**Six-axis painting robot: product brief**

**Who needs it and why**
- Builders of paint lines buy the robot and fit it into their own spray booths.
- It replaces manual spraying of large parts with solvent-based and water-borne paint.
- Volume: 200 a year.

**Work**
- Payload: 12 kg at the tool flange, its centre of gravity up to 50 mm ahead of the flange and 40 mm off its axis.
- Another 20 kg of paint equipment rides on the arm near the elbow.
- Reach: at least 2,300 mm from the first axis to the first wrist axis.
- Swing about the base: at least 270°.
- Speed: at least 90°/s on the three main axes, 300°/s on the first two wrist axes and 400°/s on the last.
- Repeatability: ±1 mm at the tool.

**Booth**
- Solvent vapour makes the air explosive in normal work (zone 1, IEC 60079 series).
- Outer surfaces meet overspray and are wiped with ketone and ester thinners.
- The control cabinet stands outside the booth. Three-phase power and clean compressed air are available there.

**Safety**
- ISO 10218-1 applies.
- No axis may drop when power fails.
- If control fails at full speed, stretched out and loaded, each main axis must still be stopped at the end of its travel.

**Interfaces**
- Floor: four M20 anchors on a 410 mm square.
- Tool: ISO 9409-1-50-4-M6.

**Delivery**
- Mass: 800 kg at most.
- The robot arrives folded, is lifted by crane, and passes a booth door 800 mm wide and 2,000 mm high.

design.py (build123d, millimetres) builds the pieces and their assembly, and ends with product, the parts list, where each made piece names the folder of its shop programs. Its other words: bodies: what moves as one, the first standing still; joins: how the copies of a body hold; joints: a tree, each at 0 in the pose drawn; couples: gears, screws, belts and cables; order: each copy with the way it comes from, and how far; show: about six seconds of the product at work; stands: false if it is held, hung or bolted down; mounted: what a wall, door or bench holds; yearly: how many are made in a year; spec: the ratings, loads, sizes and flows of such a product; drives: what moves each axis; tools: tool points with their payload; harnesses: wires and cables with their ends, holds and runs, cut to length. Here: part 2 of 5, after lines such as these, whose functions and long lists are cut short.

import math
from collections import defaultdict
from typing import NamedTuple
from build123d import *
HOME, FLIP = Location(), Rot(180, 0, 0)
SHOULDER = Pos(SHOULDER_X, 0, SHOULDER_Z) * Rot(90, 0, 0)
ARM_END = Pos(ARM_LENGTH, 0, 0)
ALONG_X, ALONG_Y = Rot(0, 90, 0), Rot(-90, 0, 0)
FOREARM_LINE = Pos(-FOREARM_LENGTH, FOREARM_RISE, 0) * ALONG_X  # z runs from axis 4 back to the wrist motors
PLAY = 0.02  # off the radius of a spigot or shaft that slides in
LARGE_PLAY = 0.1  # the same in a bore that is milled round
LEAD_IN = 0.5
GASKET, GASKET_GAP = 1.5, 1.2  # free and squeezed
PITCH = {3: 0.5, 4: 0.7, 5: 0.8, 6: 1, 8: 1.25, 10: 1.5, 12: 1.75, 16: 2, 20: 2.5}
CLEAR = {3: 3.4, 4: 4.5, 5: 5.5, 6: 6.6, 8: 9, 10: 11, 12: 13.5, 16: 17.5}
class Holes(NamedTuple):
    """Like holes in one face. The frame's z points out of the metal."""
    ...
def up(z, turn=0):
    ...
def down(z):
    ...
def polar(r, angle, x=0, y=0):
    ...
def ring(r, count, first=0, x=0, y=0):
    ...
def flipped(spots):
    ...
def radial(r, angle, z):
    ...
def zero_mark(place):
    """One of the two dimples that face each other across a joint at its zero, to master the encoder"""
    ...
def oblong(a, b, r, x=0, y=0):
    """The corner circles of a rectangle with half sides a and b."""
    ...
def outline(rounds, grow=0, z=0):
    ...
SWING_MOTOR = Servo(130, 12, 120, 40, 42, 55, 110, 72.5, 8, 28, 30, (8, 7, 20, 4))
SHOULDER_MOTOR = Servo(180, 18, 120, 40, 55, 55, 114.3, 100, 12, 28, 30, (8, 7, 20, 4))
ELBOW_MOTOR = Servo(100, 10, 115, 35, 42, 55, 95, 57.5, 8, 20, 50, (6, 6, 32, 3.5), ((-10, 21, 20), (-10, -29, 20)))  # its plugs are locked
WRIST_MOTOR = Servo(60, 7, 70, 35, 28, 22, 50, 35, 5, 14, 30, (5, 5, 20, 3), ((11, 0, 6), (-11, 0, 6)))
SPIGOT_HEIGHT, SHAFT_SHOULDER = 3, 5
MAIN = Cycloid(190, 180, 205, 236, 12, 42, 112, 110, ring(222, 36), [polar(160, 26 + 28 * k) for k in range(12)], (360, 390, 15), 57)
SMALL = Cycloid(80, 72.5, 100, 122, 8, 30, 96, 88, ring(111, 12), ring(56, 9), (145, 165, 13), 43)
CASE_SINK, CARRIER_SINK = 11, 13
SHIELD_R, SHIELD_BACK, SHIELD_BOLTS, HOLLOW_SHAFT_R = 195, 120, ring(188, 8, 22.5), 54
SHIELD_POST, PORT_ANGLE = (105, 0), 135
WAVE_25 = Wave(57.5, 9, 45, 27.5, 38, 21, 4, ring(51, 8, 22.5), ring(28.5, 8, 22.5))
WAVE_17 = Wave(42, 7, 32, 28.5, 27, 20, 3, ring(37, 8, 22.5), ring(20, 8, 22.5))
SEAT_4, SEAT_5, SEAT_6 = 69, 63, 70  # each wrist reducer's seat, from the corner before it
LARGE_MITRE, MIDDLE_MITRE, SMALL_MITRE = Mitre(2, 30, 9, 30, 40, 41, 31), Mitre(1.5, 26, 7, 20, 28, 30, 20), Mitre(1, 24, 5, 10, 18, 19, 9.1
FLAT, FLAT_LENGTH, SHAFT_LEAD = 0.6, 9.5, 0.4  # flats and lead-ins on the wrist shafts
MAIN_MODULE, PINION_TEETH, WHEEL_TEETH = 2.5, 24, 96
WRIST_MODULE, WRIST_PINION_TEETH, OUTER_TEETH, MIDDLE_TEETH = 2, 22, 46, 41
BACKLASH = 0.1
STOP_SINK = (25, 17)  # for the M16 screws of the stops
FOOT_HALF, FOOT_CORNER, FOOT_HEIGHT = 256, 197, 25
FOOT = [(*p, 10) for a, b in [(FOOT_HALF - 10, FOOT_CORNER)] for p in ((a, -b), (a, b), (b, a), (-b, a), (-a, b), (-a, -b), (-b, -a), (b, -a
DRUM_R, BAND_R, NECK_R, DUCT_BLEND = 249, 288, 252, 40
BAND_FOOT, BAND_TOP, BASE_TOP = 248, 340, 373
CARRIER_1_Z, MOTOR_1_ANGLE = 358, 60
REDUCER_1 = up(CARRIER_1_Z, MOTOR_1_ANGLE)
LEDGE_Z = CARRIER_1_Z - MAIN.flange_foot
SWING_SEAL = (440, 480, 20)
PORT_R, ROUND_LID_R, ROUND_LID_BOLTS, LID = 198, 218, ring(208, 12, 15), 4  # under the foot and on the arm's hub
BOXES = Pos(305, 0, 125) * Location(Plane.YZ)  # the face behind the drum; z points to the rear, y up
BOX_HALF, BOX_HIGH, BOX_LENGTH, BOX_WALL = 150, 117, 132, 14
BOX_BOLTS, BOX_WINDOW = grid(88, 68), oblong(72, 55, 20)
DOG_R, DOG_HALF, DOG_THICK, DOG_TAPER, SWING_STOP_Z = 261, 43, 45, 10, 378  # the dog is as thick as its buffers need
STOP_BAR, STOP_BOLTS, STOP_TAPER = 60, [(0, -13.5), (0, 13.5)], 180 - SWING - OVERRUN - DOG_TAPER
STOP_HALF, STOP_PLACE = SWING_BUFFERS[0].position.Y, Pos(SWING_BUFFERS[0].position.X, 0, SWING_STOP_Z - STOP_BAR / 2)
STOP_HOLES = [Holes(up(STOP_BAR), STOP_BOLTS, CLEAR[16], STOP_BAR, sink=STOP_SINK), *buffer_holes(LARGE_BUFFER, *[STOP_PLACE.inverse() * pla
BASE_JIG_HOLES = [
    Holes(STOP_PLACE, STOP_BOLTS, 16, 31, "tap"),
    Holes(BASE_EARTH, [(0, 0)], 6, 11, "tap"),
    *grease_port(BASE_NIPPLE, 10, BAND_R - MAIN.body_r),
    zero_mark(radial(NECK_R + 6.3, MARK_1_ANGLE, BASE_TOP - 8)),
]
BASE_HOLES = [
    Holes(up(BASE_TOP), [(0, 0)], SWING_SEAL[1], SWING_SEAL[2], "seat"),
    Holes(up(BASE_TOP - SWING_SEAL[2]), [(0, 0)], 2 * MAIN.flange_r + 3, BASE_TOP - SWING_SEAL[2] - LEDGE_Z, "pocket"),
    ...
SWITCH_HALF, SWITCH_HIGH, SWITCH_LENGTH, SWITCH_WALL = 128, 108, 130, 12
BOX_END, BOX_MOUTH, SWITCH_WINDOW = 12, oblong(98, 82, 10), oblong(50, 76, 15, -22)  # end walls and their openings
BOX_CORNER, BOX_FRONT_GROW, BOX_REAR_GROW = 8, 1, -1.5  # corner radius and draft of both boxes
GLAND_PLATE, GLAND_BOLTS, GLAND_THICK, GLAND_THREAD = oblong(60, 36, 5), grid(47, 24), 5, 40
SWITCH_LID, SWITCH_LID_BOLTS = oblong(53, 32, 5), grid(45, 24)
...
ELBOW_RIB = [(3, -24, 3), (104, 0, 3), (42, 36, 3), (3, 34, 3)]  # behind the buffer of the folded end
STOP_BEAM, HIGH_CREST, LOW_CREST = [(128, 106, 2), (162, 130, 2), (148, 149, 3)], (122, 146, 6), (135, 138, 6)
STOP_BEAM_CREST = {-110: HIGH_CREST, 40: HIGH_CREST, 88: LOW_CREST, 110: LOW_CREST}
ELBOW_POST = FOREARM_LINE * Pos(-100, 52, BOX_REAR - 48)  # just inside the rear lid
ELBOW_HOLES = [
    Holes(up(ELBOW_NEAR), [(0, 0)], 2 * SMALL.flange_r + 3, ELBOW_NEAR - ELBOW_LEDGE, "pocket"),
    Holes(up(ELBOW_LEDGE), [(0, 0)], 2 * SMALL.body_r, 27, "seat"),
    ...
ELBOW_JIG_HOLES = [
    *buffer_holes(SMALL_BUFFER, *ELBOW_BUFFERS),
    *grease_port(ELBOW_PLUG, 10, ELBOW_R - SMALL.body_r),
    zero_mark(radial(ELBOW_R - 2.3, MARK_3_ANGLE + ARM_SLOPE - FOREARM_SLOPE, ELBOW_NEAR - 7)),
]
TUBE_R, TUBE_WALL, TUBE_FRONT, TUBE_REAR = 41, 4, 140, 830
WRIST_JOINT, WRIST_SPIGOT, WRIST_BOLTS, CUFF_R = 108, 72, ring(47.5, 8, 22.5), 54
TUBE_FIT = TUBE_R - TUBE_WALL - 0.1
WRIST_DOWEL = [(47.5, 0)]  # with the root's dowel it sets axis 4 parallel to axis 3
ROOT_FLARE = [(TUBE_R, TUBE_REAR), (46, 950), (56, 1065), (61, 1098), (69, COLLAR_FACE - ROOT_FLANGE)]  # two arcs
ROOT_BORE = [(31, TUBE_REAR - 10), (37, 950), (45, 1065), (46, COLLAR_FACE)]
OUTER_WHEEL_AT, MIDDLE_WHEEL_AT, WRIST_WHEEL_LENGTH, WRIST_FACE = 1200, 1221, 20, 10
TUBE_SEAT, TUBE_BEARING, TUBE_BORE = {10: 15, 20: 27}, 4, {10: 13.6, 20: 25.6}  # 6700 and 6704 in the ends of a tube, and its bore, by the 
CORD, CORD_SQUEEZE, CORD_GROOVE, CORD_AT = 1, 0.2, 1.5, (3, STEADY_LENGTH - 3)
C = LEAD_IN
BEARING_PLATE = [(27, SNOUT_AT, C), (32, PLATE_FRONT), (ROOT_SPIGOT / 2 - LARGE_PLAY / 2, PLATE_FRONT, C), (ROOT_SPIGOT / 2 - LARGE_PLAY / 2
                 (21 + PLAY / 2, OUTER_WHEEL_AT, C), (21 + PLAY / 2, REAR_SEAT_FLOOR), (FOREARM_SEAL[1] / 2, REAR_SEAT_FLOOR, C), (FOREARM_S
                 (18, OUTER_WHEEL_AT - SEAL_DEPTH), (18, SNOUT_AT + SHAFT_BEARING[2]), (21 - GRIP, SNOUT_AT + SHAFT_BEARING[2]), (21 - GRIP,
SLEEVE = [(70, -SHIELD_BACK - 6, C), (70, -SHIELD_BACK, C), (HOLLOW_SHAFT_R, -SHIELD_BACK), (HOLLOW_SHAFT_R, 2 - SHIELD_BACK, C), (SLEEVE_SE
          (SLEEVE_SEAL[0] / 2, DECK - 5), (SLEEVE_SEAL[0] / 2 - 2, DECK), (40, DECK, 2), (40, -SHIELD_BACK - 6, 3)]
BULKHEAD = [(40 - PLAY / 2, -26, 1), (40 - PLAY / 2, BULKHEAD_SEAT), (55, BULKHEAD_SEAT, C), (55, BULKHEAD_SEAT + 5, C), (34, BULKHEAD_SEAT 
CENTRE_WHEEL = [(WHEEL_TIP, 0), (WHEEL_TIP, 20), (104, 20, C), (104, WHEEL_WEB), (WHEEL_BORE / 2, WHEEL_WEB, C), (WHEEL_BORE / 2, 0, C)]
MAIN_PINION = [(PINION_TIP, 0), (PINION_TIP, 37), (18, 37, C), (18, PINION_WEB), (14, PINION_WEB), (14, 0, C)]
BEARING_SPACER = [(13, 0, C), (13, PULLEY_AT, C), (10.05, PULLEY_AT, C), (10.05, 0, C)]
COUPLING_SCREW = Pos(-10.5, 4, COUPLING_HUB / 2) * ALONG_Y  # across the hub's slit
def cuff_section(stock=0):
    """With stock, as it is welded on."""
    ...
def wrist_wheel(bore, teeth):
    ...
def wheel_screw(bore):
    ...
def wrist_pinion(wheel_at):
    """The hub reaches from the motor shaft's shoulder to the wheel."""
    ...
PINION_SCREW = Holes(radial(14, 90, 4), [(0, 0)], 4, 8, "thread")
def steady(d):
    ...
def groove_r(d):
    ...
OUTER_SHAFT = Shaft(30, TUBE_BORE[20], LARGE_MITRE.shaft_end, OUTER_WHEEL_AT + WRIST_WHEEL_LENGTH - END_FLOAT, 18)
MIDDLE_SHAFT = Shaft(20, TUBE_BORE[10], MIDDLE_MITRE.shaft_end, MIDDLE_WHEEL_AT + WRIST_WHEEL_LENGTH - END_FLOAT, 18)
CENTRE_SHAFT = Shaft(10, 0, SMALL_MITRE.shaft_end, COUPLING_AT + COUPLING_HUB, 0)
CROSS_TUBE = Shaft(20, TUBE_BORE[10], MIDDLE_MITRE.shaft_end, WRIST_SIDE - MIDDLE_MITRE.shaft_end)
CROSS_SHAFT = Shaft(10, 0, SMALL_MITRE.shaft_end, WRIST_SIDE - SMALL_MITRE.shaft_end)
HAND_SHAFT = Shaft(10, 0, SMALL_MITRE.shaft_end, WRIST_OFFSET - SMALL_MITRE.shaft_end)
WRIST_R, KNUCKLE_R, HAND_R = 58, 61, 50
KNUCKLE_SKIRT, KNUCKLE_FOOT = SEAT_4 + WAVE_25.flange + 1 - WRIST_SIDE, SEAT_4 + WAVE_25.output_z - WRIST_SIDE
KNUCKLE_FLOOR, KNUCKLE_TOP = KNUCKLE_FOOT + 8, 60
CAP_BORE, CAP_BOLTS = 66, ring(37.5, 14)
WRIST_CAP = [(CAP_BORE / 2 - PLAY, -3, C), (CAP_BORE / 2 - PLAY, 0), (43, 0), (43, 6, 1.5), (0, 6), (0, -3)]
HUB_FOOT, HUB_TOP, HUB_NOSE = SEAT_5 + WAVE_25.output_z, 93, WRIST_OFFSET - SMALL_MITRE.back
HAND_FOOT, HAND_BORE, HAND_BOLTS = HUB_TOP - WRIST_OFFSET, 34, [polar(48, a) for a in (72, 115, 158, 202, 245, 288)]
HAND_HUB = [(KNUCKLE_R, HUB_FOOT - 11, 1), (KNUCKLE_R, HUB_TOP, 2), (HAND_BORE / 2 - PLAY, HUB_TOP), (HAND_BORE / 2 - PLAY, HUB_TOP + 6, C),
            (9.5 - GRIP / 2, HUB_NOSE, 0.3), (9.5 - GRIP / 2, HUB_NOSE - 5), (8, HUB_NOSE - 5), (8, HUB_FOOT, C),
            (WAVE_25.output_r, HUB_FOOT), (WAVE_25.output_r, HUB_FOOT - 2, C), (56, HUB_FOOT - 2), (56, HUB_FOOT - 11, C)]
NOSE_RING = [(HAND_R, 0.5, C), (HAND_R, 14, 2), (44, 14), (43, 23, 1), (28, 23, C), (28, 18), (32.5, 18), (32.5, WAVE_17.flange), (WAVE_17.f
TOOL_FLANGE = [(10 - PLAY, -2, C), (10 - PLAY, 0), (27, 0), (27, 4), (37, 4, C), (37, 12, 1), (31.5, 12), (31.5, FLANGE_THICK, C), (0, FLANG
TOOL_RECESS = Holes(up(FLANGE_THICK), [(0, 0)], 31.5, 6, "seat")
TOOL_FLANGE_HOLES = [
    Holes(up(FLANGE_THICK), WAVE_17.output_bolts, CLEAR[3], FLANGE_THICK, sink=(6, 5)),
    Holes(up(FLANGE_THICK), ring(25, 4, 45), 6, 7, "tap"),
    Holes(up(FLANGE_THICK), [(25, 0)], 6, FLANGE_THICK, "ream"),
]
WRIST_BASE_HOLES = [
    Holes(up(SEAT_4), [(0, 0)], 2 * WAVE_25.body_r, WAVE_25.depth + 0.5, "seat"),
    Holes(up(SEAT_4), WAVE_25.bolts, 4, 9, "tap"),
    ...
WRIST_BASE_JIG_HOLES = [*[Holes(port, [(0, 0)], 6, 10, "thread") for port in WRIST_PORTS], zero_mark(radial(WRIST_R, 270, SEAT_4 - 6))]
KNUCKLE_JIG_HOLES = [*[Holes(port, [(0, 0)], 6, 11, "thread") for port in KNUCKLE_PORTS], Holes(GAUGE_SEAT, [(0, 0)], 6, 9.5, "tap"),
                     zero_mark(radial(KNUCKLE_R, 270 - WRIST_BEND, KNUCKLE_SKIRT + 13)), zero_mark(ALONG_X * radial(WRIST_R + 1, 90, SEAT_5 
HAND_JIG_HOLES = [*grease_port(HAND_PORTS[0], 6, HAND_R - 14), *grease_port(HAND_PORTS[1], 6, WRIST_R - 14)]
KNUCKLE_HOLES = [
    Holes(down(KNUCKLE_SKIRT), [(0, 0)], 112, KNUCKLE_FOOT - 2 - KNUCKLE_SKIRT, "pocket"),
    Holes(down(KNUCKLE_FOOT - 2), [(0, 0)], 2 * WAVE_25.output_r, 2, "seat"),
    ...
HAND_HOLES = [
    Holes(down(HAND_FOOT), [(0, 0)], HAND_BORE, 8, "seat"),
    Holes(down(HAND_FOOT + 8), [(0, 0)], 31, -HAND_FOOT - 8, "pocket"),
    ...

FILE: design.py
ROOT_HOLES = [Holes(up(COLLAR_FACE), ROOT_BOLTS, CLEAR[8], ROOT_FLANGE), Holes(up(COLLAR_FACE), ROOT_DOWEL, 8, ROOT_FLANGE, "ream"), Holes(up(PLATE_FRONT), PLATE_BOLTS, 5, 12, "tap")]
PLATE_HOLES = [Holes(up(PLATE_BACK), PLATE_BOLTS, CLEAR[5], PLATE_BACK - PLATE_FRONT, sink=PLATE_SINK)]
CUFF_HOLES = [Holes(down(WRIST_JOINT), WRIST_BOLTS, CLEAR[5], 16), Holes(down(WRIST_JOINT), WRIST_DOWEL, 5, 16, "ream")]
SLEEVE_HOLES = [Holes(down(-SHIELD_BACK - 6), SLEEVE_BOLTS, CLEAR[5], 6)]
BULKHEAD_HOLES = [Holes(up(BULKHEAD_SEAT + 5), BULKHEAD_BOLTS, CLEAR[5], 5)]
CENTRE_WHEEL_HOLES = [Holes(down(0), WHEEL_BOLTS, CLEAR[6], WHEEL_WEB)]
COUPLING_HOLES = [Holes(COUPLING_SCREW * up(10), [(0, 0)], CLEAR[3], 14, sink=(6, 10)), Holes(COUPLING_SCREW * up(-4.5), [(0, 0)], 3, 12, "thread")]
WRIST_CAP_HOLES = [Holes(up(6), CAP_BOLTS, CLEAR[3], 6, sink=(6, 3.5))]
HAND_HUB_HOLES = [Holes(up(HUB_TOP), WAVE_25.output_bolts, CLEAR[4], HUB_TOP - HUB_FOOT, sink=(8, 4.5)), Holes(up(HUB_TOP, -90), HAND_BOLTS, 5, 11, "thread")]
NOSE_RING_HOLES = [Holes(up(23), WAVE_17.bolts, CLEAR[3], 16, sink=(6, 9))]
HAND_HUB_MARK, NOSE_MARK, FLANGE_MARK = (zero_mark(radial(r, 90, z)) for r, z in ((KNUCKLE_R, HUB_FOOT + 1), (HAND_R, 7), (37, 8)))
DOG_DROP = 49
DOG_HOLES = [Holes(up(DOG_THICK), DOG_BOLTS, CLEAR[16], DOG_THICK, sink=STOP_SINK)]
MOTOR_PLATE_HOLES = [Holes(up(MOTOR_PLATE), [(0, 0)], ELBOW_MOTOR.spigot, MOTOR_PLATE + 0.5, "seat"), Holes(up(MOTOR_PLATE), ELBOW_MOTOR.bolts, 8, MOTOR_PLATE, "thread")]
BELT_TAKE_UP = 3


def cover_holes(spots):
    return [Holes(down(0), flipped(spots), CLEAR[6], COVER_LIP + 2), Holes(up(COVER_LIP + 2), spots, 12, 2, "pocket")]


# ================================================================ features
def corners(section):
    """A half section with its chamfers worked in."""
    points = []
    for k, p in enumerate(section):
        ends = (section[k - 1], section[(k + 1) % len(section)]) if len(p) > 2 else ()
        points += [tuple(p[i] + (q[i] - p[i]) * p[2] / math.dist(p[:2], q[:2]) for i in (0, 1)) for q in ends] or [p]
    return points


def turned(section, at=HOME):
    with BuildPart() as body:
        with BuildSketch(Plane.XZ):
            Polygon(*corners(section), align=None)
        revolve(axis=Axis.Z)
    return at * body.part


def cast_round(section, at=HOME):
    """A revolved body; a third number at a corner is its radius."""
    with BuildPart() as body:
        with BuildSketch(Plane.XZ) as half:
            Polygon(*[p[:2] for p in section], align=None)
            for p in section:
                if len(p) > 2:
                    fillet(half.vertices().sort_by_distance((*p[:2], 0))[0], p[2])
        revolve(axis=Axis.Z)
    return at * body.part


def rod(r, z0, z1, at=HOME):
    return at * Solid.make_cylinder(r, z1 - z0, Plane.XY.offset(z0))


def cone(r0, r1, z0, z1, at=HOME):
    return at * Solid.make_cone(r0, r1, z1 - z0, Plane.XY.offset(z0))


def block(x0, x1, y0, y1, z0, z1, at=HOME):
    return at * Solid.make_box(x1 - x0, y1 - y0, z1 - z0, Plane((x0, y0, z0)))


def drafted(rounds, *levels, foot=0, top=0, at=HOME):
    """An outline carried through levels (height, growth), with a radius on its lowest and highest edge."""
    body = Solid.make_loft([outline(rounds, grow, z) for z, grow in levels], ruled=True)
    for r, end in ((foot, 0), (top, -1)):
        if r:
            body = body.fillet(r, body.faces().sort_by(Axis.Z)[end].edges())
    return at * body


def straight(rounds, z0, z1, grow=0, at=HOME):
    return at * Solid.extrude(Face(outline(rounds, grow, z0)), (0, 0, z1 - z0))


def cut(*bodies):
    add(list(bodies), mode=Mode.SUBTRACT)


def drill(tables):
    bores = []
    for holes in tables:
        r, (sink_d, sink) = holes.d / 2, holes.sink
        mouth = [(r + LEAD_IN, 0), (r, -LEAD_IN)] if holes.kind == "seat" else [(sink_d / 2, 0), (sink_d / 2, -sink), (r, -sink)] if sink else [(r, 0)]
        floor = [(r, -holes.depth)]
        if holes.kind == "tap":
            pitch = PITCH[holes.d]
            floor += [(r - pitch / 2, -holes.depth), (r - pitch / 2, -holes.depth - 2 * pitch)]
        if holes.kind == "dowel":
            floor += [(r - 0.15, -holes.depth), (r - 0.15, -holes.depth - 1)]
        half = Face(Wire.make_polygon([(x, 0, z) for x, z in [(0, 0), *mouth, *floor, (0, floor[-1][1])]]))
        tool = Solid.revolve(half, 360, Axis.Z)
        bores += [holes.on * Pos(*spot) * tool for spot in holes.spots]
    if bores:
        cut(*bores)


def involute(module, teeth, r):
    """Half the angle that a 20 degree tooth takes up at radius r."""
    pressure, pitch_r = math.radians(20), module * teeth / 2
    roll = math.acos(min(1, pitch_r * math.cos(pressure) / r))
    return math.degrees((math.pi * module / 2 - BACKLASH) / (2 * pitch_r) + math.tan(pressure) - pressure - math.tan(roll) + roll)


def tooth_gaps(module, teeth, z0, z1):
    """The gaps of a spur gear; a tooth stands on the x axis."""
    pitch_r, half = module * teeth / 2, 180 / teeth
    root, tip = pitch_r - 1.25 * module, pitch_r + 1.2 * module
    start = max(root, pitch_r * math.cos(math.radians(20)))
    sides = [[(*polar(r, half + s * (half - involute(module, teeth, r))), z0) for r in (root, start, pitch_r, tip)] for s in (-1, 1)]
    edges = [Edge.make_three_point_arc(*side[1:]) for side in sides] + [Edge.make_line(sides[0][k], sides[1][k]) for k in (0, 3)]
    edges += [Edge.make_line(*side[:2]) for side in sides if start > root]
    gap = Solid.extrude(Face(Wire(edges)), (0, 0, z1 - z0))
    return [Rot(0, 0, 2 * half * k) * gap for k in range(teeth)]


def keyway_reach(motor):
    return motor.shaft / 2 + motor.key[1] - motor.key[3] + 0.3


def hub_keyway(motor, length):
    return block(0, keyway_reach(motor), -motor.key[0] / 2, motor.key[0] / 2, 0, length)


def key_body(motor, at=HOME):
    width, height, length, _ = motor.key
    return straight([((width - length) / 2, 0, width / 2), ((length - width) / 2, 0, width / 2)], 0, height, at=at)


def key_place(motor):
    return radial(motor.shaft / 2 - motor.key[3], 0, motor.key_z)


# ================================================================ castings
# A casting is its skin less its room. With stock, both are as the foundry makes them.
def duct_blend():
    y = BOX_HALF + DUCT_BLEND - 0.5
    x = math.sqrt((DRUM_R + DUCT_BLEND - 0.5) ** 2 - y ** 2)
    half = y * (DRUM_R - 1) / (DRUM_R + DUCT_BLEND)
    return block(x - DUCT_BLEND, x, -half, half, FOOT_HEIGHT - 1, BAND_FOOT - 20) - [rod(DUCT_BLEND, 0, BAND_FOOT, Pos(x, s * y)) for s in (-1, 1)]


def base_skin(stock=0):
    with BuildPart() as skin:
        add(drafted(FOOT, (-stock, -1), (FOOT_HEIGHT, 0)))
        add(cast_round([(0, 10), (DRUM_R + 2, 10), (DRUM_R, BAND_FOOT - 42, 30), (BAND_R, BAND_FOOT, 12), (BAND_R - 2, BAND_TOP), (NECK_R + 1, BAND_TOP), (NECK_R, BASE_TOP + stock), (0, BASE_TOP + stock)]))
        add(straight(oblong(BOX_HALF, BOX_HIGH, 14), -130, stock, at=BOXES))  # duct to the connection box
        add(duct_blend())
        add(drafted(oblong(25, 38, 6, -10), (BAND_FOOT - SWING_STOP_Z + 20, 0), (-6, -1), at=STOP_PLACE))  # boss and pad of the stop block
        add(drafted(oblong(21, 34, 5, -7.5), (-7, 0.4), (stock, 0), at=STOP_PLACE))
        add(drafted(oblong(8, 10, 3), (BAND_TOP - 5, 0.7), (BASE_TOP - 2, 0), at=Rot(0, 0, 236) * Pos(NECK_R - 2, 0)))  # zero mark of axis 1
        add(drafted(oblong(12, 8, 3), (20, 0), (42, -0.5), at=Pos(0, 9 - FOOT_HALF)))  # centre mark of the foot
    return skin.part


def base_room(stock=0):
    wall, bore = DRUM_R - 17, MAIN.body_r - 4
    with BuildPart() as room:
        add(cast_round([(0, -20), (PORT_R, -20), (PORT_R, 32), (wall, 32, 10), (wall, BAND_FOOT - 36, 30), (BAND_R - 24, BAND_FOOT, 10), (BAND_R - 24, LEDGE_Z - 30, 10), (bore, LEDGE_Z - 30),
                        (bore, LEDGE_Z + 3), (MAIN.flange_r - 2, LEDGE_Z + 3), (MAIN.flange_r - 2, BASE_TOP + 20), (0, BASE_TOP + 20)]))
        add(drafted(oblong(BOX_HALF - 18, 78, 20, 0, -4), (-140, 0), (-22, 0), top=8, at=BOXES))
        add(straight(BOX_WINDOW, -30, 20, at=BOXES))
    return room.part


def make_base():
    with BuildPart() as base:
        add(base_skin())
        cut(base_room())
        drill(BASE_HOLES + BASE_JIG_HOLES)
    return base.part


def box_skin(half, high, length, stock=0):
    """The near side and the top are cast full and milled flat."""
    return drafted(oblong(half + 2, high + 2, BOX_CORNER, -2, 2), (-stock, BOX_FRONT_GROW), (length + stock, BOX_REAR_GROW))


def connection_room():
    with BuildPart() as room:
        add(drafted(oblong(BOX_HALF - BOX_WALL, BOX_HIGH - BOX_WALL, 4), (BOX_END, 0), (BOX_LENGTH - BOX_END, 0), foot=3, top=3))
        add([straight(BOX_WINDOW, -20, 20), straight(BOX_MOUTH, BOX_LENGTH - 20, BOX_LENGTH + 20)])
    return room.part


def switch_room():
    with BuildPart() as room:
        add(drafted(oblong(SWITCH_HALF - SWITCH_WALL, SWITCH_HIGH - SWITCH_WALL, 5), (BOX_END, 0), (SWITCH_LENGTH + 20, 0), foot=2.5))
        add(straight(SWITCH_WINDOW, -20, 20))
    return room.part


def make_box(half, high, length, room, holes):
    with BuildPart() as box:
        add(box_skin(half, high, length))
        add(block(-half, half + 9, -high - 9, high, 0, length), mode=Mode.INTERSECT)
        cut(room)
        drill(holes)
    return box.part


def make_connection_box():
    return make_box(BOX_HALF, BOX_HIGH, BOX_LENGTH, connection_room(), BOX_HOLES)


def make_switch_box():
    return make_box(SWITCH_HALF, SWITCH_HIGH, SWITCH_LENGTH, switch_room(), SWITCH_BOX_HOLES)


def turret_skin(stock=0):
    spigot, low = SWING_SEAL[0] / 2 + stock, CARRIER_1_Z - PILOT - stock
    edge = [(spigot, low)] if stock else [(spigot - SEAL_LEAD[0], low), (spigot, low + SEAL_LEAD[1])]
    with BuildPart() as skin:
        add(cast_round([(0, low), *edge, (spigot, DISC_FOOT - stock), (DISC_R, DISC_FOOT - stock), (DISC_R, DISC_TOP, 5), (0, DISC_TOP)]))
        add(drafted(PEAR, (PEAR_BACK, -2.5), (PEAR_RIM + stock, 0), foot=6, at=SHOULDER))
        add(cone(MAIN.face_r + 12, MAIN.face_r + 14, -PILOT - stock, 5, REDUCER_2))
        add(straight([(-160, -125, 20), (-105, -192, 20), (105, -192, 20), (192, -125, 20)], DISC_TOP - 5, DISC_TOP + 20))  # pedestal of the motor chamber
        add(straight([(-90, -160, 15), (42, -325, 14), (150, -325, 14)], PEAR_BACK + 3, PEAR_BACK + 25, at=SHOULDER))  # gusset under the shoulder
        add(straight(CURB, DISC_TOP - 8, CURB_TOP + stock))
        add(straight(oblong(68, 64, 12, 8, 467), 70, PEAR_BACK + 8, at=Rot(90, 0, 0)))  # cable tunnel
        add(block(-DOG_PAD, DOG_PAD + stock, -DOG_HALF, DOG_HALF, -20, stock, DOG_PLACE))
        add(cone(24, 18, -28, 0, TURRET_EYES[0]))
        add(rod(18, -84, 0, TURRET_EYES[1]))
        add(drafted(oblong(ARM_STOP[0] / 2, ARM_STOP[1] / 2, 6), (-14, 0.5), (stock, 0), at=ARM_STOP_PLACE))
        add(straight(BUTTRESS_RIM, -BUTTRESS_HALF, BUTTRESS_HALF, at=BUTTRESS))  # it carries the forward buffer, from the disc to the curb
    return skin.part


def motor_pad(reducer, motor, stock):
    return straight(oblong(motor.side / 2, motor.side / 2, 30), -35, stock, at=reducer * MOTOR_PLACE)


def turret_room(stock=0):
    with BuildPart() as room:
        add(drafted(PEAR, (PEAR_FLOOR, -PEAR_WALL - 1), (PEAR_RIM + 20, 1 - PEAR_WALL), foot=5, at=SHOULDER))
        add(straight(CURB, CARRIER_1_Z + DECK, CURB_TOP + 20, -CURB_WALL))
        cut(rod(MAIN.face_r + 14, 0, DECK, REDUCER_2), straight(oblong(36, 19, 17, 0, ARM_STOP_BOLTS[0][1]), -ARM_STOP_BOSS, 0, at=ARM_STOP_PLACE), cone(16, 24, -43, -25, TURRET_EYES[0]))
        cut(motor_pad(REDUCER_1, SWING_MOTOR, stock), motor_pad(REDUCER_2, SHOULDER_MOTOR, stock))
        add(straight(oblong(50, 37, 15, 8, 481), 60, PEAR_FLOOR + 10, at=Rot(90, 0, 0)))
        for reducer in (REDUCER_1, REDUCER_2):  # cored under the machined bores
            add(turned([(0, -25), (MAIN.face_r - 4, -25), (MAIN.face_r - 4, -3), (122, -3), (122, GEAR_ROOM - 3), (SLEEVE_R - 4, GEAR_ROOM - 3), (SLEEVE_R - 4, DECK + 5), (0, DECK + 5)], reducer))
            add(rod(32, -60, 10, reducer * MOTOR_PLACE))
    return room.part


def make_turret():
    with BuildPart() as turret:
        add(turret_skin())
        cut(turret_room())
        drill(TURRET_HOLES + TURRET_JIG_HOLES)
    return turret.part


def flute(rim, spot, height):
    """A screw sits at the foot of a flute, which opens outward through the cover's wall."""
    outward = (outline(rim).closest_points((*spot, 0))[0] - spot).normalized()
    return drafted([(*spot, FLUTE_R), (spot[0] + 12 * outward.X, spot[1] + 12 * outward.Y, FLUTE_R + 2)], (COVER_LIP + 2, 0), (height + 1, height / 55))


def cover_bosses(spots, height):
    return [cone(COVER_BOSS_R, COVER_BOSS_R + height / 55, -30, height, Pos(*spot)) for spot in spots]


def shoulder_dome(wall, foot):
    with BuildPart() as dome:
        shell = Solid.make_loft([outline(PEAR, -wall, 0), outline(PEAR, -wall - 3, 25), outline(PEAR_AT_STEP, -1.15 * wall, SHOULDER_STEP), outline(PEAR_AT_CROWN, -0.55 * wall, SHOULDER_CROWN - wall)])
        add(shell)
        level = SHOULDER_STEP - wall
        raised = drafted(TEARDROP, (level - 1, (SHOULDER_CROWN - SHOULDER_STEP + 1) * TEARDROP_SLOPE - 0.55 * wall), (SHOULDER_CROWN - wall + 10, -10 * TEARDROP_SLOPE - 0.55 * wall))
        cut(block(-300, 600, -400, 300, level, SHOULDER_CROWN + 2) - raised)
        for z, r in ((SHOULDER_CROWN - wall, CROWN_EDGE - wall), (level, STEP_EDGE)):
            fillet(dome.faces().filter_by(Plane.XY).filter_by_position(Axis.Z, z - 1, z + 1).edges(), r)
        if foot:
            add(drafted(PEAR, (-foot, 0.03 * foot - wall), (0, -wall)))
    return dome.part


def elbow_dome(wall, foot):
    slope = ELBOW_COVER_TAPER / ELBOW_COVER_HEIGHT
    return drafted(KEYHOLE, (-foot, slope * foot - wall), (ELBOW_COVER_HEIGHT - wall, slope * wall - ELBOW_COVER_TAPER - wall), top=10 - wall)


def hood_dome(wall, foot):
    dome = Solid.make_loft([outline(CURB, 0.03 * foot - wall, -foot), outline(CURB, -1 - wall, 30), outline(HOOD_CROWN, -wall, HOOD_HEIGHT - wall)], ruled=True)
    return dome.fillet(14 - wall, dome.faces().sort_by(Axis.Z)[-1].edges())


class Cover(NamedTuple):
    dome: object
    rim: list
    bolts: list
    height: float

    def skin(self, stock=0):
        return self.dome(0, stock).cut(*[flute(self.rim, spot, self.height) for spot in self.bolts])

    def room(self):
        return self.dome(COVER_WALL, 20).cut(*cover_bosses(self.bolts, self.height))


SHOULDER_COVER = Cover(shoulder_dome, PEAR, SHOULDER_BOLTS, SHOULDER_CROWN)
ELBOW_COVER = Cover(elbow_dome, KEYHOLE, KEYHOLE_BOLTS, ELBOW_COVER_HEIGHT)
MOTOR_HOOD = Cover(hood_dome, CURB, HOOD_BOLTS, HOOD_HEIGHT)


def make_cover(shape):
    with BuildPart() as cover:
        add(shape.skin())
        cut(shape.room())
        drill(cover_holes(shape.bolts))
    return cover.part


def make_shoulder_cover():
    return make_cover(SHOULDER_COVER)


def make_elbow_cover():
    return make_cover(ELBOW_COVER)


def make_motor_hood():
    return make_cover(MOTOR_HOOD)


def shank_flare(wall):
    """The shank's near face sweeps up into the barrel."""
    sections = [outline([(x, SHANK_Y + y, SHANK_EDGE) for x, y in ((-10, -63), (-10, 63), (SHANK_EDGE - top, 61), (SHANK_EDGE - top, -61))], -wall, station) for station, top in SHANK_FLARE]
    return ALONG_X * Solid.make_loft(sections)


def arm_skin(stock=0):
    barrel = ARM_END * Pos(*MOTOR_3_SPOT)
    with BuildPart() as skin:
        add(drafted(SHANK, (SHANK_FAR, -2), (0, 0), (SHANK_NEAR, -1.5), foot=SHANK_EDGE, top=SHANK_EDGE))
        add(cast_round([(0, HUB_BACK - stock), (ROUND_LID_R + 1, HUB_BACK - stock), (HUB_BARREL, 0), (HUB_BARREL, HUB_FACE - HUB_FLANGE - 4, 6), (HUB_R - 1, HUB_FACE - HUB_FLANGE, 3),
                        (MAIN.flange_r, HUB_FACE + stock), (0, HUB_FACE + stock)], Rot(0, 0, 180)))
        add(turned([(0, BARREL_BACK - stock), (BARREL_R, BARREL_BACK - stock), (BARREL_R + 2, 0), (BARREL_R - 1, CHEEK_BACK + 5), (0, CHEEK_BACK + 5)], barrel))
        add(shank_flare(0))
        cut(turned([(0, -100), (ELBOW_ROOM_R + 2, -100), (ELBOW_ROOM_R, 0), (ELBOW_ROOM_R + 3, 160), (0, 160)], ARM_END))
        add(drafted(KEYHOLE, (CHEEK_BACK, 0.7), (CHEEK_FACE + stock, 0), at=ARM_END))
        add(rod(SMALL.face_r + 12, CARRIER_3_Z - 4 - stock, CHEEK_BACK + 1, ARM_END))
        add(drafted(ARM_PAD, (30, 1), (HUB_FACE + stock, 0)))
        add([straight(HATCH, -20, stock, at=hatch) for hatch in HATCHES])
        add(rod(18, -26, 0, ARM_EYE))
        add(straight(oblong(30, 47, 5, 0, -17), -36, 0, at=BACK_PAD))
        add(straight(HUB_LUG_RIM, -30, 30, at=HUB_LUG * Rot(90, 0, 0)))
        add([drafted(oblong(4, 26, 2, BARREL_R - 1.5), (-26, -0.5), (0, 0), (26, -0.5), at=barrel * Rot(0, 0, side)) for side in BARREL_LANDS])
    return skin.part

def arm_room(stock=0):
    barrel, inner, bore = ARM_END * Pos(*MOTOR_3_SPOT), HUB_BARREL - 14, MAIN.body_r - 4
    with BuildPart() as room:
        add(drafted(SHANK, (SHANK_FAR + ARM_WALL, -2 - ARM_WALL), (0, -ARM_WALL), (SHANK_NEAR - ARM_WALL, -1.5 - ARM_WALL), foot=SHANK_EDGE - ARM_WALL, top=SHANK_EDGE - ARM_WALL))
        cut(rod(HUB_R - 3, HUB_FACE - 27, HUB_FACE), block(-30, 30, -60, 0, -36, 0, BACK_PAD), straight(ARM_PAD, HUB_FACE - 20, HUB_FACE))
        add(cast_round([(0, HUB_BACK - 20), (PORT_R, HUB_BACK - 20), (PORT_R, HUB_BACK + 18), (inner, HUB_BACK + 28, 15), (inner, HUB_FACE - 28, 4), (bore, HUB_FACE - 28), (bore, HUB_FACE + 20), (0, HUB_FACE + 20)], Rot(0, 0, 180)))
        add(cast_round([(0, BARREL_BACK - 20), (DUCT_PORT / 2, BARREL_BACK - 20), (DUCT_PORT / 2, BARREL_BACK + 12), (BARREL_R - 9, BARREL_BACK + 12, 6), (BARREL_R - 12, CHEEK_BACK, 6), (0, CHEEK_BACK)], barrel))
        add(shank_flare(ARM_WALL))
        cut(*[cone(9, 12, -20, -5, seat) for seat in HOSE_SEATS])
        cut(rod(ELBOW_ROOM_R + ARM_WALL + 1, -100, 160, ARM_END), rod(18, -42.5, 0, ARM_EYE), *[cone(12, 9, -22, 0, post) for post in SHANK_POSTS])
        cut(straight(HUB_LUG_SEAT, -30, 30, at=HUB_LUG * Rot(90, 0, 0)))
        add(straight(MOTOR_WINDOW, CHEEK_BACK - 10, CHEEK_FACE + 20, -stock, at=ARM_END * MOTOR_3))
        add([straight(HATCH, -35, 20, -17, at=hatch) for hatch in HATCHES])
    return room.part


def make_lower_arm():
    with BuildPart() as arm:
        add(arm_skin())
        cut(arm_room())
        drill(ARM_HOLES + ARM_JIG_HOLES)
    return arm.part


def duct_skin(stock=0):
    return drafted(DUCT_RIM, (-stock, -DUCT_DRAFT), (DUCT_HEIGHT + stock, 0))


def duct_room(stock=0):
    with BuildPart() as room:
        add(drafted(DUCT_RIM, (DUCT_FLOOR, -12), (DUCT_HEIGHT + 20, -15), foot=5))
        cut(cone(12, 8, -50, 0, DUCT_POST), turned([(59, 0), (56, BULKHEAD_SEAT + stock), (37, BULKHEAD_SEAT + stock), (35, 0)]))
    return room.part


def make_cable_duct():
    with BuildPart() as duct:
        add(duct_skin())
        cut(duct_room())
        drill(DUCT_HOLES)
    return duct.part


def blister(wall, foot):
    return drafted(BLISTER, (foot, -wall - foot / 30), (BLISTER_HEIGHT - wall, -wall - BLISTER_HEIGHT / 30), top=30 - wall)


def duct_lid_skin(stock=0):
    return drafted(DUCT_RIM, (-stock, stock / 20), (BLISTER_WALL, -BLISTER_WALL / 20)) + blister(0, BLISTER_WALL - 1)


def make_duct_lid():
    with BuildPart() as cover:
        add(duct_lid_skin())
        cut(blister(BLISTER_WALL, -20))
        drill(DUCT_LID_HOLES)
    return cover.part


def motor_case(wall, front, rear):
    sections = zip((front, CREASE, rear), CASE_SECTIONS.values())
    return FOREARM_LINE * Solid.make_loft([outline(rounds, -wall, z) for z, rounds in sections], ruled=True)


def elbow_skin(stock=0):
    with BuildPart() as skin:
        add(motor_case(0, COLLAR_BACK, BOX_REAR))
        if stock:
            add(straight(CASE_SECTIONS[BOX_REAR], BOX_REAR, BOX_REAR + stock, at=FOREARM_LINE))
        add(cast_round([(0, COLLAR_FACE - stock), (COLLAR_R, COLLAR_FACE - stock), (COLLAR_R, COLLAR_BACK + 4, 20), (62, CREASE - 5), (0, CREASE - 5)], FOREARM_LINE))
        add(cast_round([(0, ELBOW_FAR - stock), (62, ELBOW_FAR - stock), (63, ELBOW_FAR + 2), (ELBOW_R - 1.5, ELBOW_FAR + 2, 10), (ELBOW_R, 0), (ELBOW_RIM_R, ELBOW_NEAR + stock), (0, ELBOW_NEAR + stock)], Rot(0, 0, -90)))
        add(drafted(WEB, (ELBOW_FAR + 4, -1.5), (0, 0), (WEB_NEAR, -2), foot=10, top=10))
        add([drafted(pad, (CASE_HALF - 6, 0.5), (CASE_HALF + 3 + stock, 0)) for pad in CASE_PADS])
        add([cone(PLUG_BOSS_R + 1, PLUG_BOSS_R, -12, stock, CASE_PLUG), cone(9.5, 9, -8, 2, CASE_DRAIN)])
        add(drafted(oblong(44, 45, 10), (-16, 6), (0, 0), at=HOSE_PAD))
        add([drafted(ELBOW_RIB, (-27, -0.6), (0, 0), (27, -0.6), foot=2, top=2, at=ELBOW_BUFFERS[0] * ALONG_X), cone(30, 26, -20, 0, ELBOW_BUFFERS[1])])  # lugs of the buffers
    return skin.part


def elbow_room(stock=0):
    inner, bore = ELBOW_R - ELBOW_WALL - 1, SMALL.body_r - 3
    with BuildPart() as room:
        add(motor_case(ELBOW_WALL, COLLAR_BACK + 6, BOX_REAR - 14))
        add(turned([(0, COLLAR_FACE - 20), (55, COLLAR_FACE - 20), (55, COLLAR_FACE + 20), (74, COLLAR_BACK + 9), (54, CREASE - 4), (0, CREASE - 4)], FOREARM_LINE))
        add(drafted(WEB, (ELBOW_FAR + 4 + ELBOW_WALL, -1.5 - ELBOW_WALL), (0, -ELBOW_WALL), (WEB_NEAR - ELBOW_WALL, -2 - ELBOW_WALL), foot=4, top=4))
        add(cast_round([(0, ELBOW_FAR + 10), (inner, ELBOW_FAR + 10, 5), (inner, ELBOW_LEDGE), (0, ELBOW_LEDGE)], Rot(0, 0, -90)))
        cut(rod(inner + 3, ELBOW_LEDGE - 26, ELBOW_NEAR), cone(62, 58, ELBOW_FAR, ELBOW_FAR + 24))
        cut(block(-130, 130, -58, 130, GEAR_WALL, SIDE_SEAT - 2, FOREARM_LINE))  # the wall that carries the wrist motors
        cut(block(-130, 130, -58, -51, COLLAR_FACE + 14, GEAR_WALL, FOREARM_LINE))  # the floor that keeps the grease with the wrist gears
        for place in WRIST_MOTORS:
            cut(straight(oblong(31, 31, 7), GEAR_WALL + 1 - place.position.Z, stock, at=FOREARM_LINE * place))
        cut(*[straight(pad, CASE_HALF - 15, CASE_HALF) for pad in CASE_PADS])
        cut(Solid.make_loft([outline([*STOP_BEAM, crest], z=z) for z, crest in STOP_BEAM_CREST.items()], ruled=True))
        cut(straight(oblong(15, 9, 4, -7), -22, -2, at=ELBOW_POST), rod(7, -3, stock, ELBOW_POST))
        add([rod(22, GEAR_WALL - 5 - place.position.Z, 10, FOREARM_LINE * place) for place in WRIST_MOTORS])
        add(turned([(0, ELBOW_FAR - 20), (46, ELBOW_FAR - 20), (46, 0), (bore, 0), (bore, ELBOW_LEDGE + 3), (SMALL.flange_r - 2, ELBOW_LEDGE + 3), (SMALL.flange_r - 2, ELBOW_NEAR + 20), (0, ELBOW_NEAR + 20)]))
        add(straight(CASE_SECTIONS[BOX_REAR], BOX_REAR - 20, BOX_REAR + 20, -CASE_RIM, at=FOREARM_LINE))
    return room.part


def make_elbow_housing():
    with BuildPart() as housing:
        add(elbow_skin())
        cut(elbow_room())
        drill(ELBOW_HOLES + ELBOW_JIG_HOLES)
    return housing.part


def wrist_base_skin(stock=0):
    with BuildPart() as skin:
        add(cast_round([(0, -48), (45, -46.5, 24), (47, 12, 30), (WRIST_R, 40, 20), (WRIST_R, SEAT_4 + stock), (0, SEAT_4 + stock)], Rot(0, 0, 180)))
        add(cast_round([(0, 0), (40, 0), (40, WRIST_JOINT - 21, 6), (CUFF_R, WRIST_JOINT - 15, 2), (CUFF_R, WRIST_JOINT + stock), (0, WRIST_JOINT + stock)], ALONG_X))
    return skin.part


def wrist_base_room():
    with BuildPart() as room:
        add(cast_round([(0, -39), (37, -39, 16), (38, 42), (WAVE_25.body_r - 3, 45), (WAVE_25.body_r - 3, SEAT_4 + 20), (0, SEAT_4 + 20)], Rot(0, 0, 180)))
        add(rod(33, 0, WRIST_JOINT + 20, ALONG_X))
    return room.part


def make_wrist_base():
    with BuildPart() as housing:
        add(wrist_base_skin())
        cut(wrist_base_room())
        drill(WRIST_BASE_HOLES + WRIST_BASE_JIG_HOLES)
    return housing.part


def knuckle_skin(stock=0):
    with BuildPart() as skin:
        add(cast_round([(0, KNUCKLE_SKIRT - stock), (KNUCKLE_R, KNUCKLE_SKIRT - stock), (KNUCKLE_R, 42, 30), (44, KNUCKLE_TOP - 1), (44, KNUCKLE_TOP + stock), (0, KNUCKLE_TOP + stock)], Rot(0, 0, 180)))
        add(cast_round([(0, 0), (52, 0), (56, 44), (WRIST_R + 1, 46, 2), (WRIST_R + 1, SEAT_5 + stock), (0, SEAT_5 + stock)], ALONG_X))
    return skin.part


def knuckle_room():
    boss = -MIDDLE_MITRE.back
    with BuildPart() as room:
        add(cast_round([(0, boss), (20.5, boss), (22, KNUCKLE_FLOOR, 2.5), (51, KNUCKLE_FLOOR, 6), (51, 36, 20), (37, 48), (CAP_BORE / 2 - 3, 48), (CAP_BORE / 2 - 3, KNUCKLE_TOP + 20), (0, KNUCKLE_TOP + 20)], Rot(0, 0, 180)))
        add(rod(WAVE_25.body_r - 4, 25, SEAT_5 + 20, ALONG_X))
    return room.part


def make_knuckle():
    with BuildPart() as housing:
        add(knuckle_skin())
        cut(knuckle_room())
        drill(KNUCKLE_HOLES + KNUCKLE_JIG_HOLES)
    return housing.part


def hand_skin(stock=0):
    with BuildPart() as skin:
        add(cast_round([(0, HAND_FOOT - stock), (WRIST_R, HAND_FOOT - stock), (WRIST_R, HAND_FOOT + 14, 12), (22, 10, 14), (0, 10)], Rot(0, 0, 180)))
        add(cast_round([(0, -8), (18, -8, 10), (HAND_R, 34, 14), (HAND_R, SEAT_6 + stock), (0, SEAT_6 + stock)], ALONG_X * Rot(0, 0, 180)))
    return skin.part


def hand_room():
    bore, floor = WAVE_17.body_r - 3, SEAT_6 - WAVE_17.depth + 2
    return turned([(0, 2), (12, 2), (12, floor), (bore, floor), (bore, SEAT_6 + 20), (0, SEAT_6 + 20)], ALONG_X) + rod(13, HAND_FOOT - 20, -2)


def make_hand_housing():
    with BuildPart() as housing:
        add(hand_skin())
        drill(HAND_HOLES + HAND_JIG_HOLES)
    return housing.part


def make_root_cone():
    recess = [(ROOT_SPIGOT / 2 + C, COLLAR_FACE), (ROOT_SPIGOT / 2, COLLAR_FACE - C), (ROOT_SPIGOT / 2, COLLAR_FACE - ROOT_RECESS), (0, COLLAR_FACE - ROOT_RECESS)]
    rim = [(COLLAR_R - C, COLLAR_FACE - ROOT_FLANGE), (COLLAR_R, COLLAR_FACE - ROOT_FLANGE + C), (COLLAR_R, COLLAR_FACE - C), (COLLAR_R - C, COLLAR_FACE)]
    with BuildPart() as root:
        with BuildSketch(Plane.XZ):
            with BuildLine():
                ThreePointArc(*ROOT_FLARE[:3])
                ThreePointArc(*ROOT_FLARE[2:])
                Polyline(ROOT_FLARE[-1], *rim, *recess, (0, TUBE_REAR - 10), (TUBE_FIT - 1, TUBE_REAR - 10), (TUBE_FIT, TUBE_REAR - 9), (TUBE_FIT, TUBE_REAR), ROOT_FLARE[0])
            make_face()
        revolve(axis=Axis.Z)
        cut(turned([(0, ROOT_BORE[0][1]), *ROOT_BORE, (0, COLLAR_FACE)]))
        drill(ROOT_HOLES)
    return root.part


# ================================================================ turned, sawn and milled pieces
def make_turned(section, holes=(), *cuts):
    with BuildPart() as piece:
        with BuildSketch(Plane.XZ):
            Polygon(*corners(section), align=None)
        revolve(axis=Axis.Z)
        if cuts:
            cut(*cuts)
        drill(holes)
    return piece.part


def make_forearm_tube():
    with BuildPart() as tube:
        with BuildSketch(Plane.XY.offset(TUBE_FRONT)):
            Circle(TUBE_R)
            Circle(TUBE_R - TUBE_WALL, mode=Mode.SUBTRACT)
        extrude(amount=TUBE_REAR - TUBE_FRONT)
    return tube.part


def make_forearm_cuff():
    return make_turned(cuff_section(), CUFF_HOLES)


def make_bearing_plate():
    return make_turned(BEARING_PLATE, PLATE_HOLES)


def make_cable_sleeve():
    return make_turned(SLEEVE, SLEEVE_HOLES)


def make_bulkhead():
    return make_turned(BULKHEAD, BULKHEAD_HOLES)


def make_bearing_spacer():
    return make_turned(BEARING_SPACER)


def make_centre_wheel():
    return make_turned(CENTRE_WHEEL, CENTRE_WHEEL_HOLES, *tooth_gaps(MAIN_MODULE, WHEEL_TEETH, 0, CENTRE_WHEEL[1][1]))


def make_main_pinion():
    length = MAIN_PINION[1][1]
    return make_turned(MAIN_PINION, (), hub_keyway(SWING_MOTOR, length), *tooth_gaps(MAIN_MODULE, PINION_TEETH, 0, length))


def make_wrist_wheel(bore, teeth):
    return make_turned(wrist_wheel(bore, teeth), [wheel_screw(bore)], *tooth_gaps(WRIST_MODULE, teeth, 0, WRIST_WHEEL_LENGTH))


def make_outer_wheel():
    return make_wrist_wheel(OUTER_SHAFT.d, OUTER_TEETH)


def make_middle_wheel():
    return make_wrist_wheel(MIDDLE_SHAFT.d, MIDDLE_TEETH)


def make_wrist_pinion(wheel_at):
    section = wrist_pinion(wheel_at)
    return make_turned(section, [PINION_SCREW], hub_keyway(WRIST_MOTOR, section[3][1]), *tooth_gaps(WRIST_MODULE, WRIST_PINION_TEETH, 0, section[3][1]))


def make_long_pinion():
    return make_wrist_pinion(OUTER_WHEEL_AT)


def make_short_pinion():
    return make_wrist_pinion(MIDDLE_WHEEL_AT)


def make_wrist_cap():
    return make_turned(WRIST_CAP, WRIST_CAP_HOLES)


def make_hand_hub():
    return make_turned(HAND_HUB, [*HAND_HUB_HOLES, HAND_HUB_MARK])


def make_nose_ring():
    return make_turned(NOSE_RING, [*NOSE_RING_HOLES, NOSE_MARK])


def make_tool_flange():
    return make_turned(TOOL_FLANGE, [TOOL_RECESS, *TOOL_FLANGE_HOLES, FLANGE_MARK])


def tube_seat(end, d):
    """In the end of a tube of this diameter, for the bearing of the next smaller shaft.
    It is ground larger by the fit of the gear over it, which closes it to this size.
    """
    return Holes(end, [(0, 0)], TUBE_SEAT[MIDDLE_SHAFT.d if d == OUTER_SHAFT.d else CENTRE_SHAFT.d], TUBE_BEARING, "seat")


def shaft_holes(shaft):
    """A tube takes a ball bearing, a bar the screw that keeps its gear on."""
    ends = [down(shaft.start), up(shaft.end)][:2 if shaft.rear_flat else 1]
    return [tube_seat(end, shaft.d) if shaft.bore else Holes(end, [(0, 0)], 4, 9, "tap") for end in ends]


def make_shaft(shaft):
    r = shaft.d / 2
    with BuildPart() as bar:
        with BuildSketch(Plane.XY.offset(shaft.start)):
            Circle(r)
            if shaft.bore:
                Circle(shaft.bore / 2, mode=Mode.SUBTRACT)
        extrude(amount=shaft.end - shaft.start)
        chamfer(bar.edges().filter_by(GeomType.CIRCLE), SHAFT_LEAD)
        cut(block(r - FLAT, r, -r, r, shaft.start, shaft.start + FLAT_LENGTH))
        if shaft.rear_flat:
            cut(block(r - FLAT, r, -r, r, shaft.end - shaft.rear_flat, shaft.end))
        drill(shaft_holes(shaft))
    return bar.part


def make_steady(d):
    return make_turned(steady(d), (), *[up(z - CORD_GROOVE / 2) * make_ring(2 * groove_r(d), TUBE_SEAT[d], CORD_GROOVE) for z in CORD_AT])


def make_o_ring(d):
    with BuildPart() as ring:
        Torus(groove_r(d) + CORD / 2, CORD / 2)
    return ring.part


def make_outer_shaft():
    return make_shaft(OUTER_SHAFT)


def make_middle_shaft():
    return make_shaft(MIDDLE_SHAFT)


def make_centre_shaft():
    return make_shaft(CENTRE_SHAFT)


def make_cross_tube():
    return make_shaft(CROSS_TUBE)


def make_cross_shaft():
    return make_shaft(CROSS_SHAFT)


def make_hand_shaft():
    return make_shaft(HAND_SHAFT)


def make_stop_dog():
    outer = DOG_HALF + DOG_THICK * math.tan(math.radians(DOG_TAPER))
    with BuildPart() as dog:
        with BuildSketch(Plane.YZ.offset(-DOG_PAD)):
            Polygon((-DOG_HALF, 0), (DOG_HALF, 0), (outer, DOG_THICK), (-outer, DOG_THICK), align=None)
        extrude(amount=DOG_PAD + DOG_DROP)
        drill(DOG_HOLES)
    return dog.part


def make_stop_block():
    inner, outer = (STOP_HALF + s * STOP_BAR / 2 * math.tan(math.radians(STOP_TAPER)) for s in (-1, 1))
    with BuildPart() as stop:
        with BuildSketch():
            Polygon((-STOP_BAR / 2, -inner), (STOP_BAR / 2, -outer), (STOP_BAR / 2, outer), (-STOP_BAR / 2, inner), align=None)
        extrude(amount=STOP_BAR)
        drill(STOP_HOLES)
    return stop.part


def make_arm_stop():
    with BuildPart() as stop:
        Box(*ARM_STOP, align=(Align.CENTER, Align.CENTER, Align.MIN))
        drill(ARM_STOP_HOLES)
    return stop.part


def make_motor_plate():
    with BuildPart() as plate:
        with BuildSketch():
            Circle(MOTOR_PLATE_R)
            with Locations(*MOTOR_PLATE_BOLTS):  # slots to tension the belt
                SlotCenterToCenter(BELT_TAKE_UP, CLEAR[6], mode=Mode.SUBTRACT)
        extrude(amount=MOTOR_PLATE)
        drill(MOTOR_PLATE_HOLES)
    return plate.part


# ================================================================ lids and gaskets
def make_sheet(shape, thickness, bolts, screw, rim=0):
    """A flat piece: shape is an outline or a radius. With rim, only a frame of that width is left, widened round its holes."""
    with BuildPart() as sheet:
        with BuildSketch():
            whole = Face(outline(shape) if isinstance(shape, list) else Wire.make_circle(shape))
            add(whole)
            if rim:
                add(Face(outline(shape, -rim) if isinstance(shape, list) else Wire.make_circle(shape - rim)), mode=Mode.SUBTRACT)
            if 0 < rim < 2 * screw:
                with Locations(*bolts):
                    Circle(COVER_BOSS_R - 2)
                add(whole, mode=Mode.INTERSECT)
            with Locations(*bolts):
                Circle(CLEAR[screw] / 2, mode=Mode.SUBTRACT)
        extrude(amount=thickness)
    return sheet.part


def make_round_lid():
    return make_sheet(ROUND_LID_R, LID, ROUND_LID_BOLTS, 6)


def make_hatch_lid():
    return make_sheet(HATCH, LID, HATCH_BOLTS, 5)


def make_rear_lid():
    return make_sheet(CASE_SECTIONS[BOX_REAR], LID, REAR_LID_BOLTS, 5)


def make_box_lid():
    return make_sheet(BOX_LID, LID, BOX_LID_BOLTS, 5)


def make_switch_lid():
    return make_sheet(SWITCH_LID, LID, SWITCH_LID_BOLTS, 4)


def make_bearing_retainer():
    return make_sheet(36, LID, RETAINER_BOLTS, 5, 18)


def make_pressure_ring():
    r, width, thickness = PRESSURE_RING
    return make_sheet(r, thickness, SMALL.carrier_bolts, 12, width)


def make_gland_plate():
    with BuildPart() as plate:
        add(make_sheet(GLAND_PLATE, GLAND_THICK, GLAND_BOLTS, 5))
        Hole(GLAND_THREAD / 2 + 0.25)
    return plate.part


def make_socket_plate():
    with BuildPart() as plate:
        add(make_sheet(SOCKET_PLATE, SOCKET_SHEET, SOCKET_POSTS, 6))
        with BuildSketch():
            for socket in POWER_SOCKETS.values():
                with Locations(socket.place):
                    Rectangle(socket.width + 2 * SOCKET_PLAY, socket.length + 2 * SOCKET_PLAY)
        extrude(amount=SOCKET_SHEET, mode=Mode.SUBTRACT)
    return plate.part


def make_round_gasket():
    return make_sheet(ROUND_LID_R, GASKET, ROUND_LID_BOLTS, 6, ROUND_LID_R - PORT_R)


def make_hatch_gasket():
    return make_sheet(HATCH, GASKET, HATCH_BOLTS, 5, 17)


def make_duct_gasket():
    return make_sheet(DUCT_RIM, GASKET, DUCT_LID_BOLTS, 5, 14)


def make_rear_gasket():
    return make_sheet(CASE_SECTIONS[BOX_REAR], GASKET, REAR_LID_BOLTS, 5, CASE_RIM)


def make_box_gasket():
    return make_sheet(BOX_LID, GASKET, BOX_LID_BOLTS, 5, SWITCH_WALL)


def make_port_gasket(shape, bolts, screw, port):
    with BuildPart() as gasket:
        add(make_sheet(shape, GASKET, bolts, screw))
        Hole(port / 2)
    return gasket.part


def make_gland_gasket():
    return make_port_gasket(GLAND_PLATE, GLAND_BOLTS, 5, GLAND_PORT)


def make_switch_gasket():
    return make_port_gasket(SWITCH_LID, SWITCH_LID_BOLTS, 4, SWITCH_PORT)


def make_shoulder_gasket():
    return make_sheet(PEAR, GASKET, SHOULDER_BOLTS, 6, 8)


def make_elbow_gasket():
    return make_sheet(KEYHOLE, GASKET, KEYHOLE_BOLTS, 6, 8)


def make_hood_gasket():
    return make_sheet(CURB, GASKET, HOOD_BOLTS, 6, 8)

def make_battery_board():
    with BuildPart() as board:
        with BuildSketch():
            Rectangle(*BOARD_SIZE[:2])
            with Locations(*BOARD_BOLTS):
                Circle(1.6, mode=Mode.SUBTRACT)
            with Locations(*CELL_SPOTS), Locations(*HOLDER_PEGS):
                Circle(1.3, mode=Mode.SUBTRACT)
        extrude(amount=BOARD_SIZE[2])
    return board.part


# ================================================================ bought pieces
def motor_section(motor):
    """A servomotor's square body, notched at the corners for its screws."""
    with BuildSketch() as section:
        Rectangle(motor.side, motor.side)
        with Locations(*ring(motor.bolt_r + 25 - 1.5 * motor.screw, 4, 45)):
            RectangleRounded(36, 36, motor.screw, mode=Mode.SUBTRACT)
    return section.sketch


def rotor_section(motor, gap=0):
    r, drum = motor.shaft / 2, 0.27 * motor.side
    front, back, end = -motor.flange - 6 + gap, 12 - motor.stator - gap, -motor.stator - motor.brake - 12 - gap
    return [(0, end), (0.7 * r + gap, end), (0.7 * r + gap, back), (drum + 10 * gap, back), (drum + 10 * gap, front), (r + 3.5 + gap, front), (r + 3.5 + gap, SHAFT_SHOULDER)]


def make_stator(motor):
    with BuildPart() as stator:
        extrude(motor_section(motor), amount=-motor.stator)
        add(straight(oblong(motor.side / 2, motor.side / 2, motor.side / 7), -motor.flange, 0))
        add(turned([(0, 0), (motor.spigot / 2 - PLAY, 0), (motor.spigot / 2 - PLAY, SPIGOT_HEIGHT, C), (0, SPIGOT_HEIGHT)]))
        cut(turned([*rotor_section(motor, 0.05), (0, SHAFT_SHOULDER)]))
        drill([Holes(HOME, motor.bolts, CLEAR[motor.screw], motor.flange)])
    return stator.part


SHAFT_END_THREAD = [Holes(up(SWING_MOTOR.shaft_length), [(0, 0)], 8, 18, "tap")]


def make_rotor(motor, holes=()):
    r = motor.shaft / 2 - PLAY / 2
    return make_turned([*rotor_section(motor), (r, SHAFT_SHOULDER), (r, motor.shaft_length, C), (0, motor.shaft_length)], holes, key_body(motor, key_place(motor)))


def make_brake(motor):
    with BuildPart() as brake:
        extrude(up(-motor.stator) * motor_section(motor), amount=-motor.brake)
        cut(turned([*rotor_section(motor, 0.05), (0, SHAFT_SHOULDER)]))
    return brake.part


def make_encoder(motor):
    back = -motor.stator - motor.brake
    with BuildPart() as encoder:
        add(turned([(0, back - motor.cap), (motor.cap_r, back - motor.cap, 2), (motor.cap_r, back), (0, back)]))
        for socket, r in zip(motor.sockets, (13, 7)):
            add(block(-6, 6, -8, 8, -8, 0, socket) if motor is WRIST_MOTOR else rod(r, -22, 0, socket))
        cut(turned([*rotor_section(motor, 0.05), (0, SHAFT_SHOULDER)]))
    return encoder.part


def make_key(motor):
    with BuildPart() as key:
        add(key_body(motor))
    return key.part


CASE_THREADS = [Holes(down(-MAIN.body_end), SHIELD_BOLTS, 6, 12, "tap")]


def make_cycloid_case(unit):
    bore, body, race = unit.carrier_r + 0.05, unit.body_r - LARGE_PLAY, -(unit.flange_foot + unit.body_end) / 2
    seal, floor = unit.seal[1] / 2, -unit.flange_top - unit.seal[2]
    port = Holes(radial(unit.body_r, PORT_ANGLE, -unit.port), [(0, 0)], 6, unit.body_r - bore + 1)
    section = [(body, -unit.body_end, 1), (body, -unit.flange_foot), (unit.flange_r, -unit.flange_foot), (unit.flange_r, -unit.flange_top, 1.5),
               (seal, -unit.flange_top), (seal, floor), (bore, floor), (bore, race + 15), (bore + 9, race + 15), (bore + 9, race - 15), (bore, race - 15)]
    section += [(bore, -unit.body_end)] if unit is MAIN else [(bore, -unit.length - 1), (12.55, -unit.length - 1), (12.55, 3 - unit.body_end), (0, 3 - unit.body_end), (0, -unit.body_end)]
    return make_turned(section, [Holes(up(-unit.flange_top), unit.case_bolts, CLEAR[10], unit.flange_foot - unit.flange_top, sink=(17.5, CASE_SINK)), port, *CASE_THREADS * (unit is MAIN)])


def carrier_section(unit):
    r, race = unit.carrier_r, -(unit.flange_foot + unit.body_end) / 2
    return [(r, -unit.length, 1), (r, race - 14.95), (r + 9, race - 14.95), (r + 9, race + 14.95), (r, race + 14.95), (r, 0.5 - unit.flange_top), (unit.face_r - LARGE_PLAY, 0.5 - unit.flange_top), (unit.face_r - LARGE_PLAY, 0, 1)]


SHIELD_THREADS = [Holes(down(-SHIELD_BACK), spots, d, SHIELD_BACK - MAIN.body_end, "thread") for spots, d in ((SLEEVE_BOLTS, 5), ([SHIELD_POST], 6))]
MAIN_INPUT_THREADS = [Holes(up(WHEEL_SEAT), WHEEL_BOLTS, 6, 12, "tap")]
SMALL_CARRIER_THREADS = [Holes(HOME, SMALL.carrier_bolts, 12, 20, "tap")]
SMALL_INPUT_THREAD = [Holes(up(CHEEK_FACE - CARRIER_3_Z + ELBOW_MOTOR.shaft_length), [(0, 0)], 8, 18, "tap")]


def make_main_carrier():
    bolts = Holes(down(-MAIN.length), MAIN.carrier_bolts, CLEAR[12], MAIN.length, sink=(20, CARRIER_SINK))
    return make_turned([*carrier_section(MAIN), (70.05, 0), (70.05, -30), (78, -30), (78, -60), (HOLLOW_SHAFT_R + 0.05, -60), (HOLLOW_SHAFT_R + 0.05, -MAIN.length, C)], [bolts])


def make_main_shield():
    pilot, bore, face = MAIN.carrier_r + 0.03, HOLLOW_SHAFT_R + 0.05, -MAIN.body_end
    section = [(SHIELD_R, -SHIELD_BACK, 1), (SHIELD_R, face), (pilot, face), (pilot, face + 1.5, C), (pilot - 4, face + 1.5), (pilot - 4, face), (bore, face), (bore, -SHIELD_BACK, C)]
    return make_turned(section, [Holes(up(face), SHIELD_BOLTS, CLEAR[6], SHIELD_BACK + face), *SHIELD_THREADS])
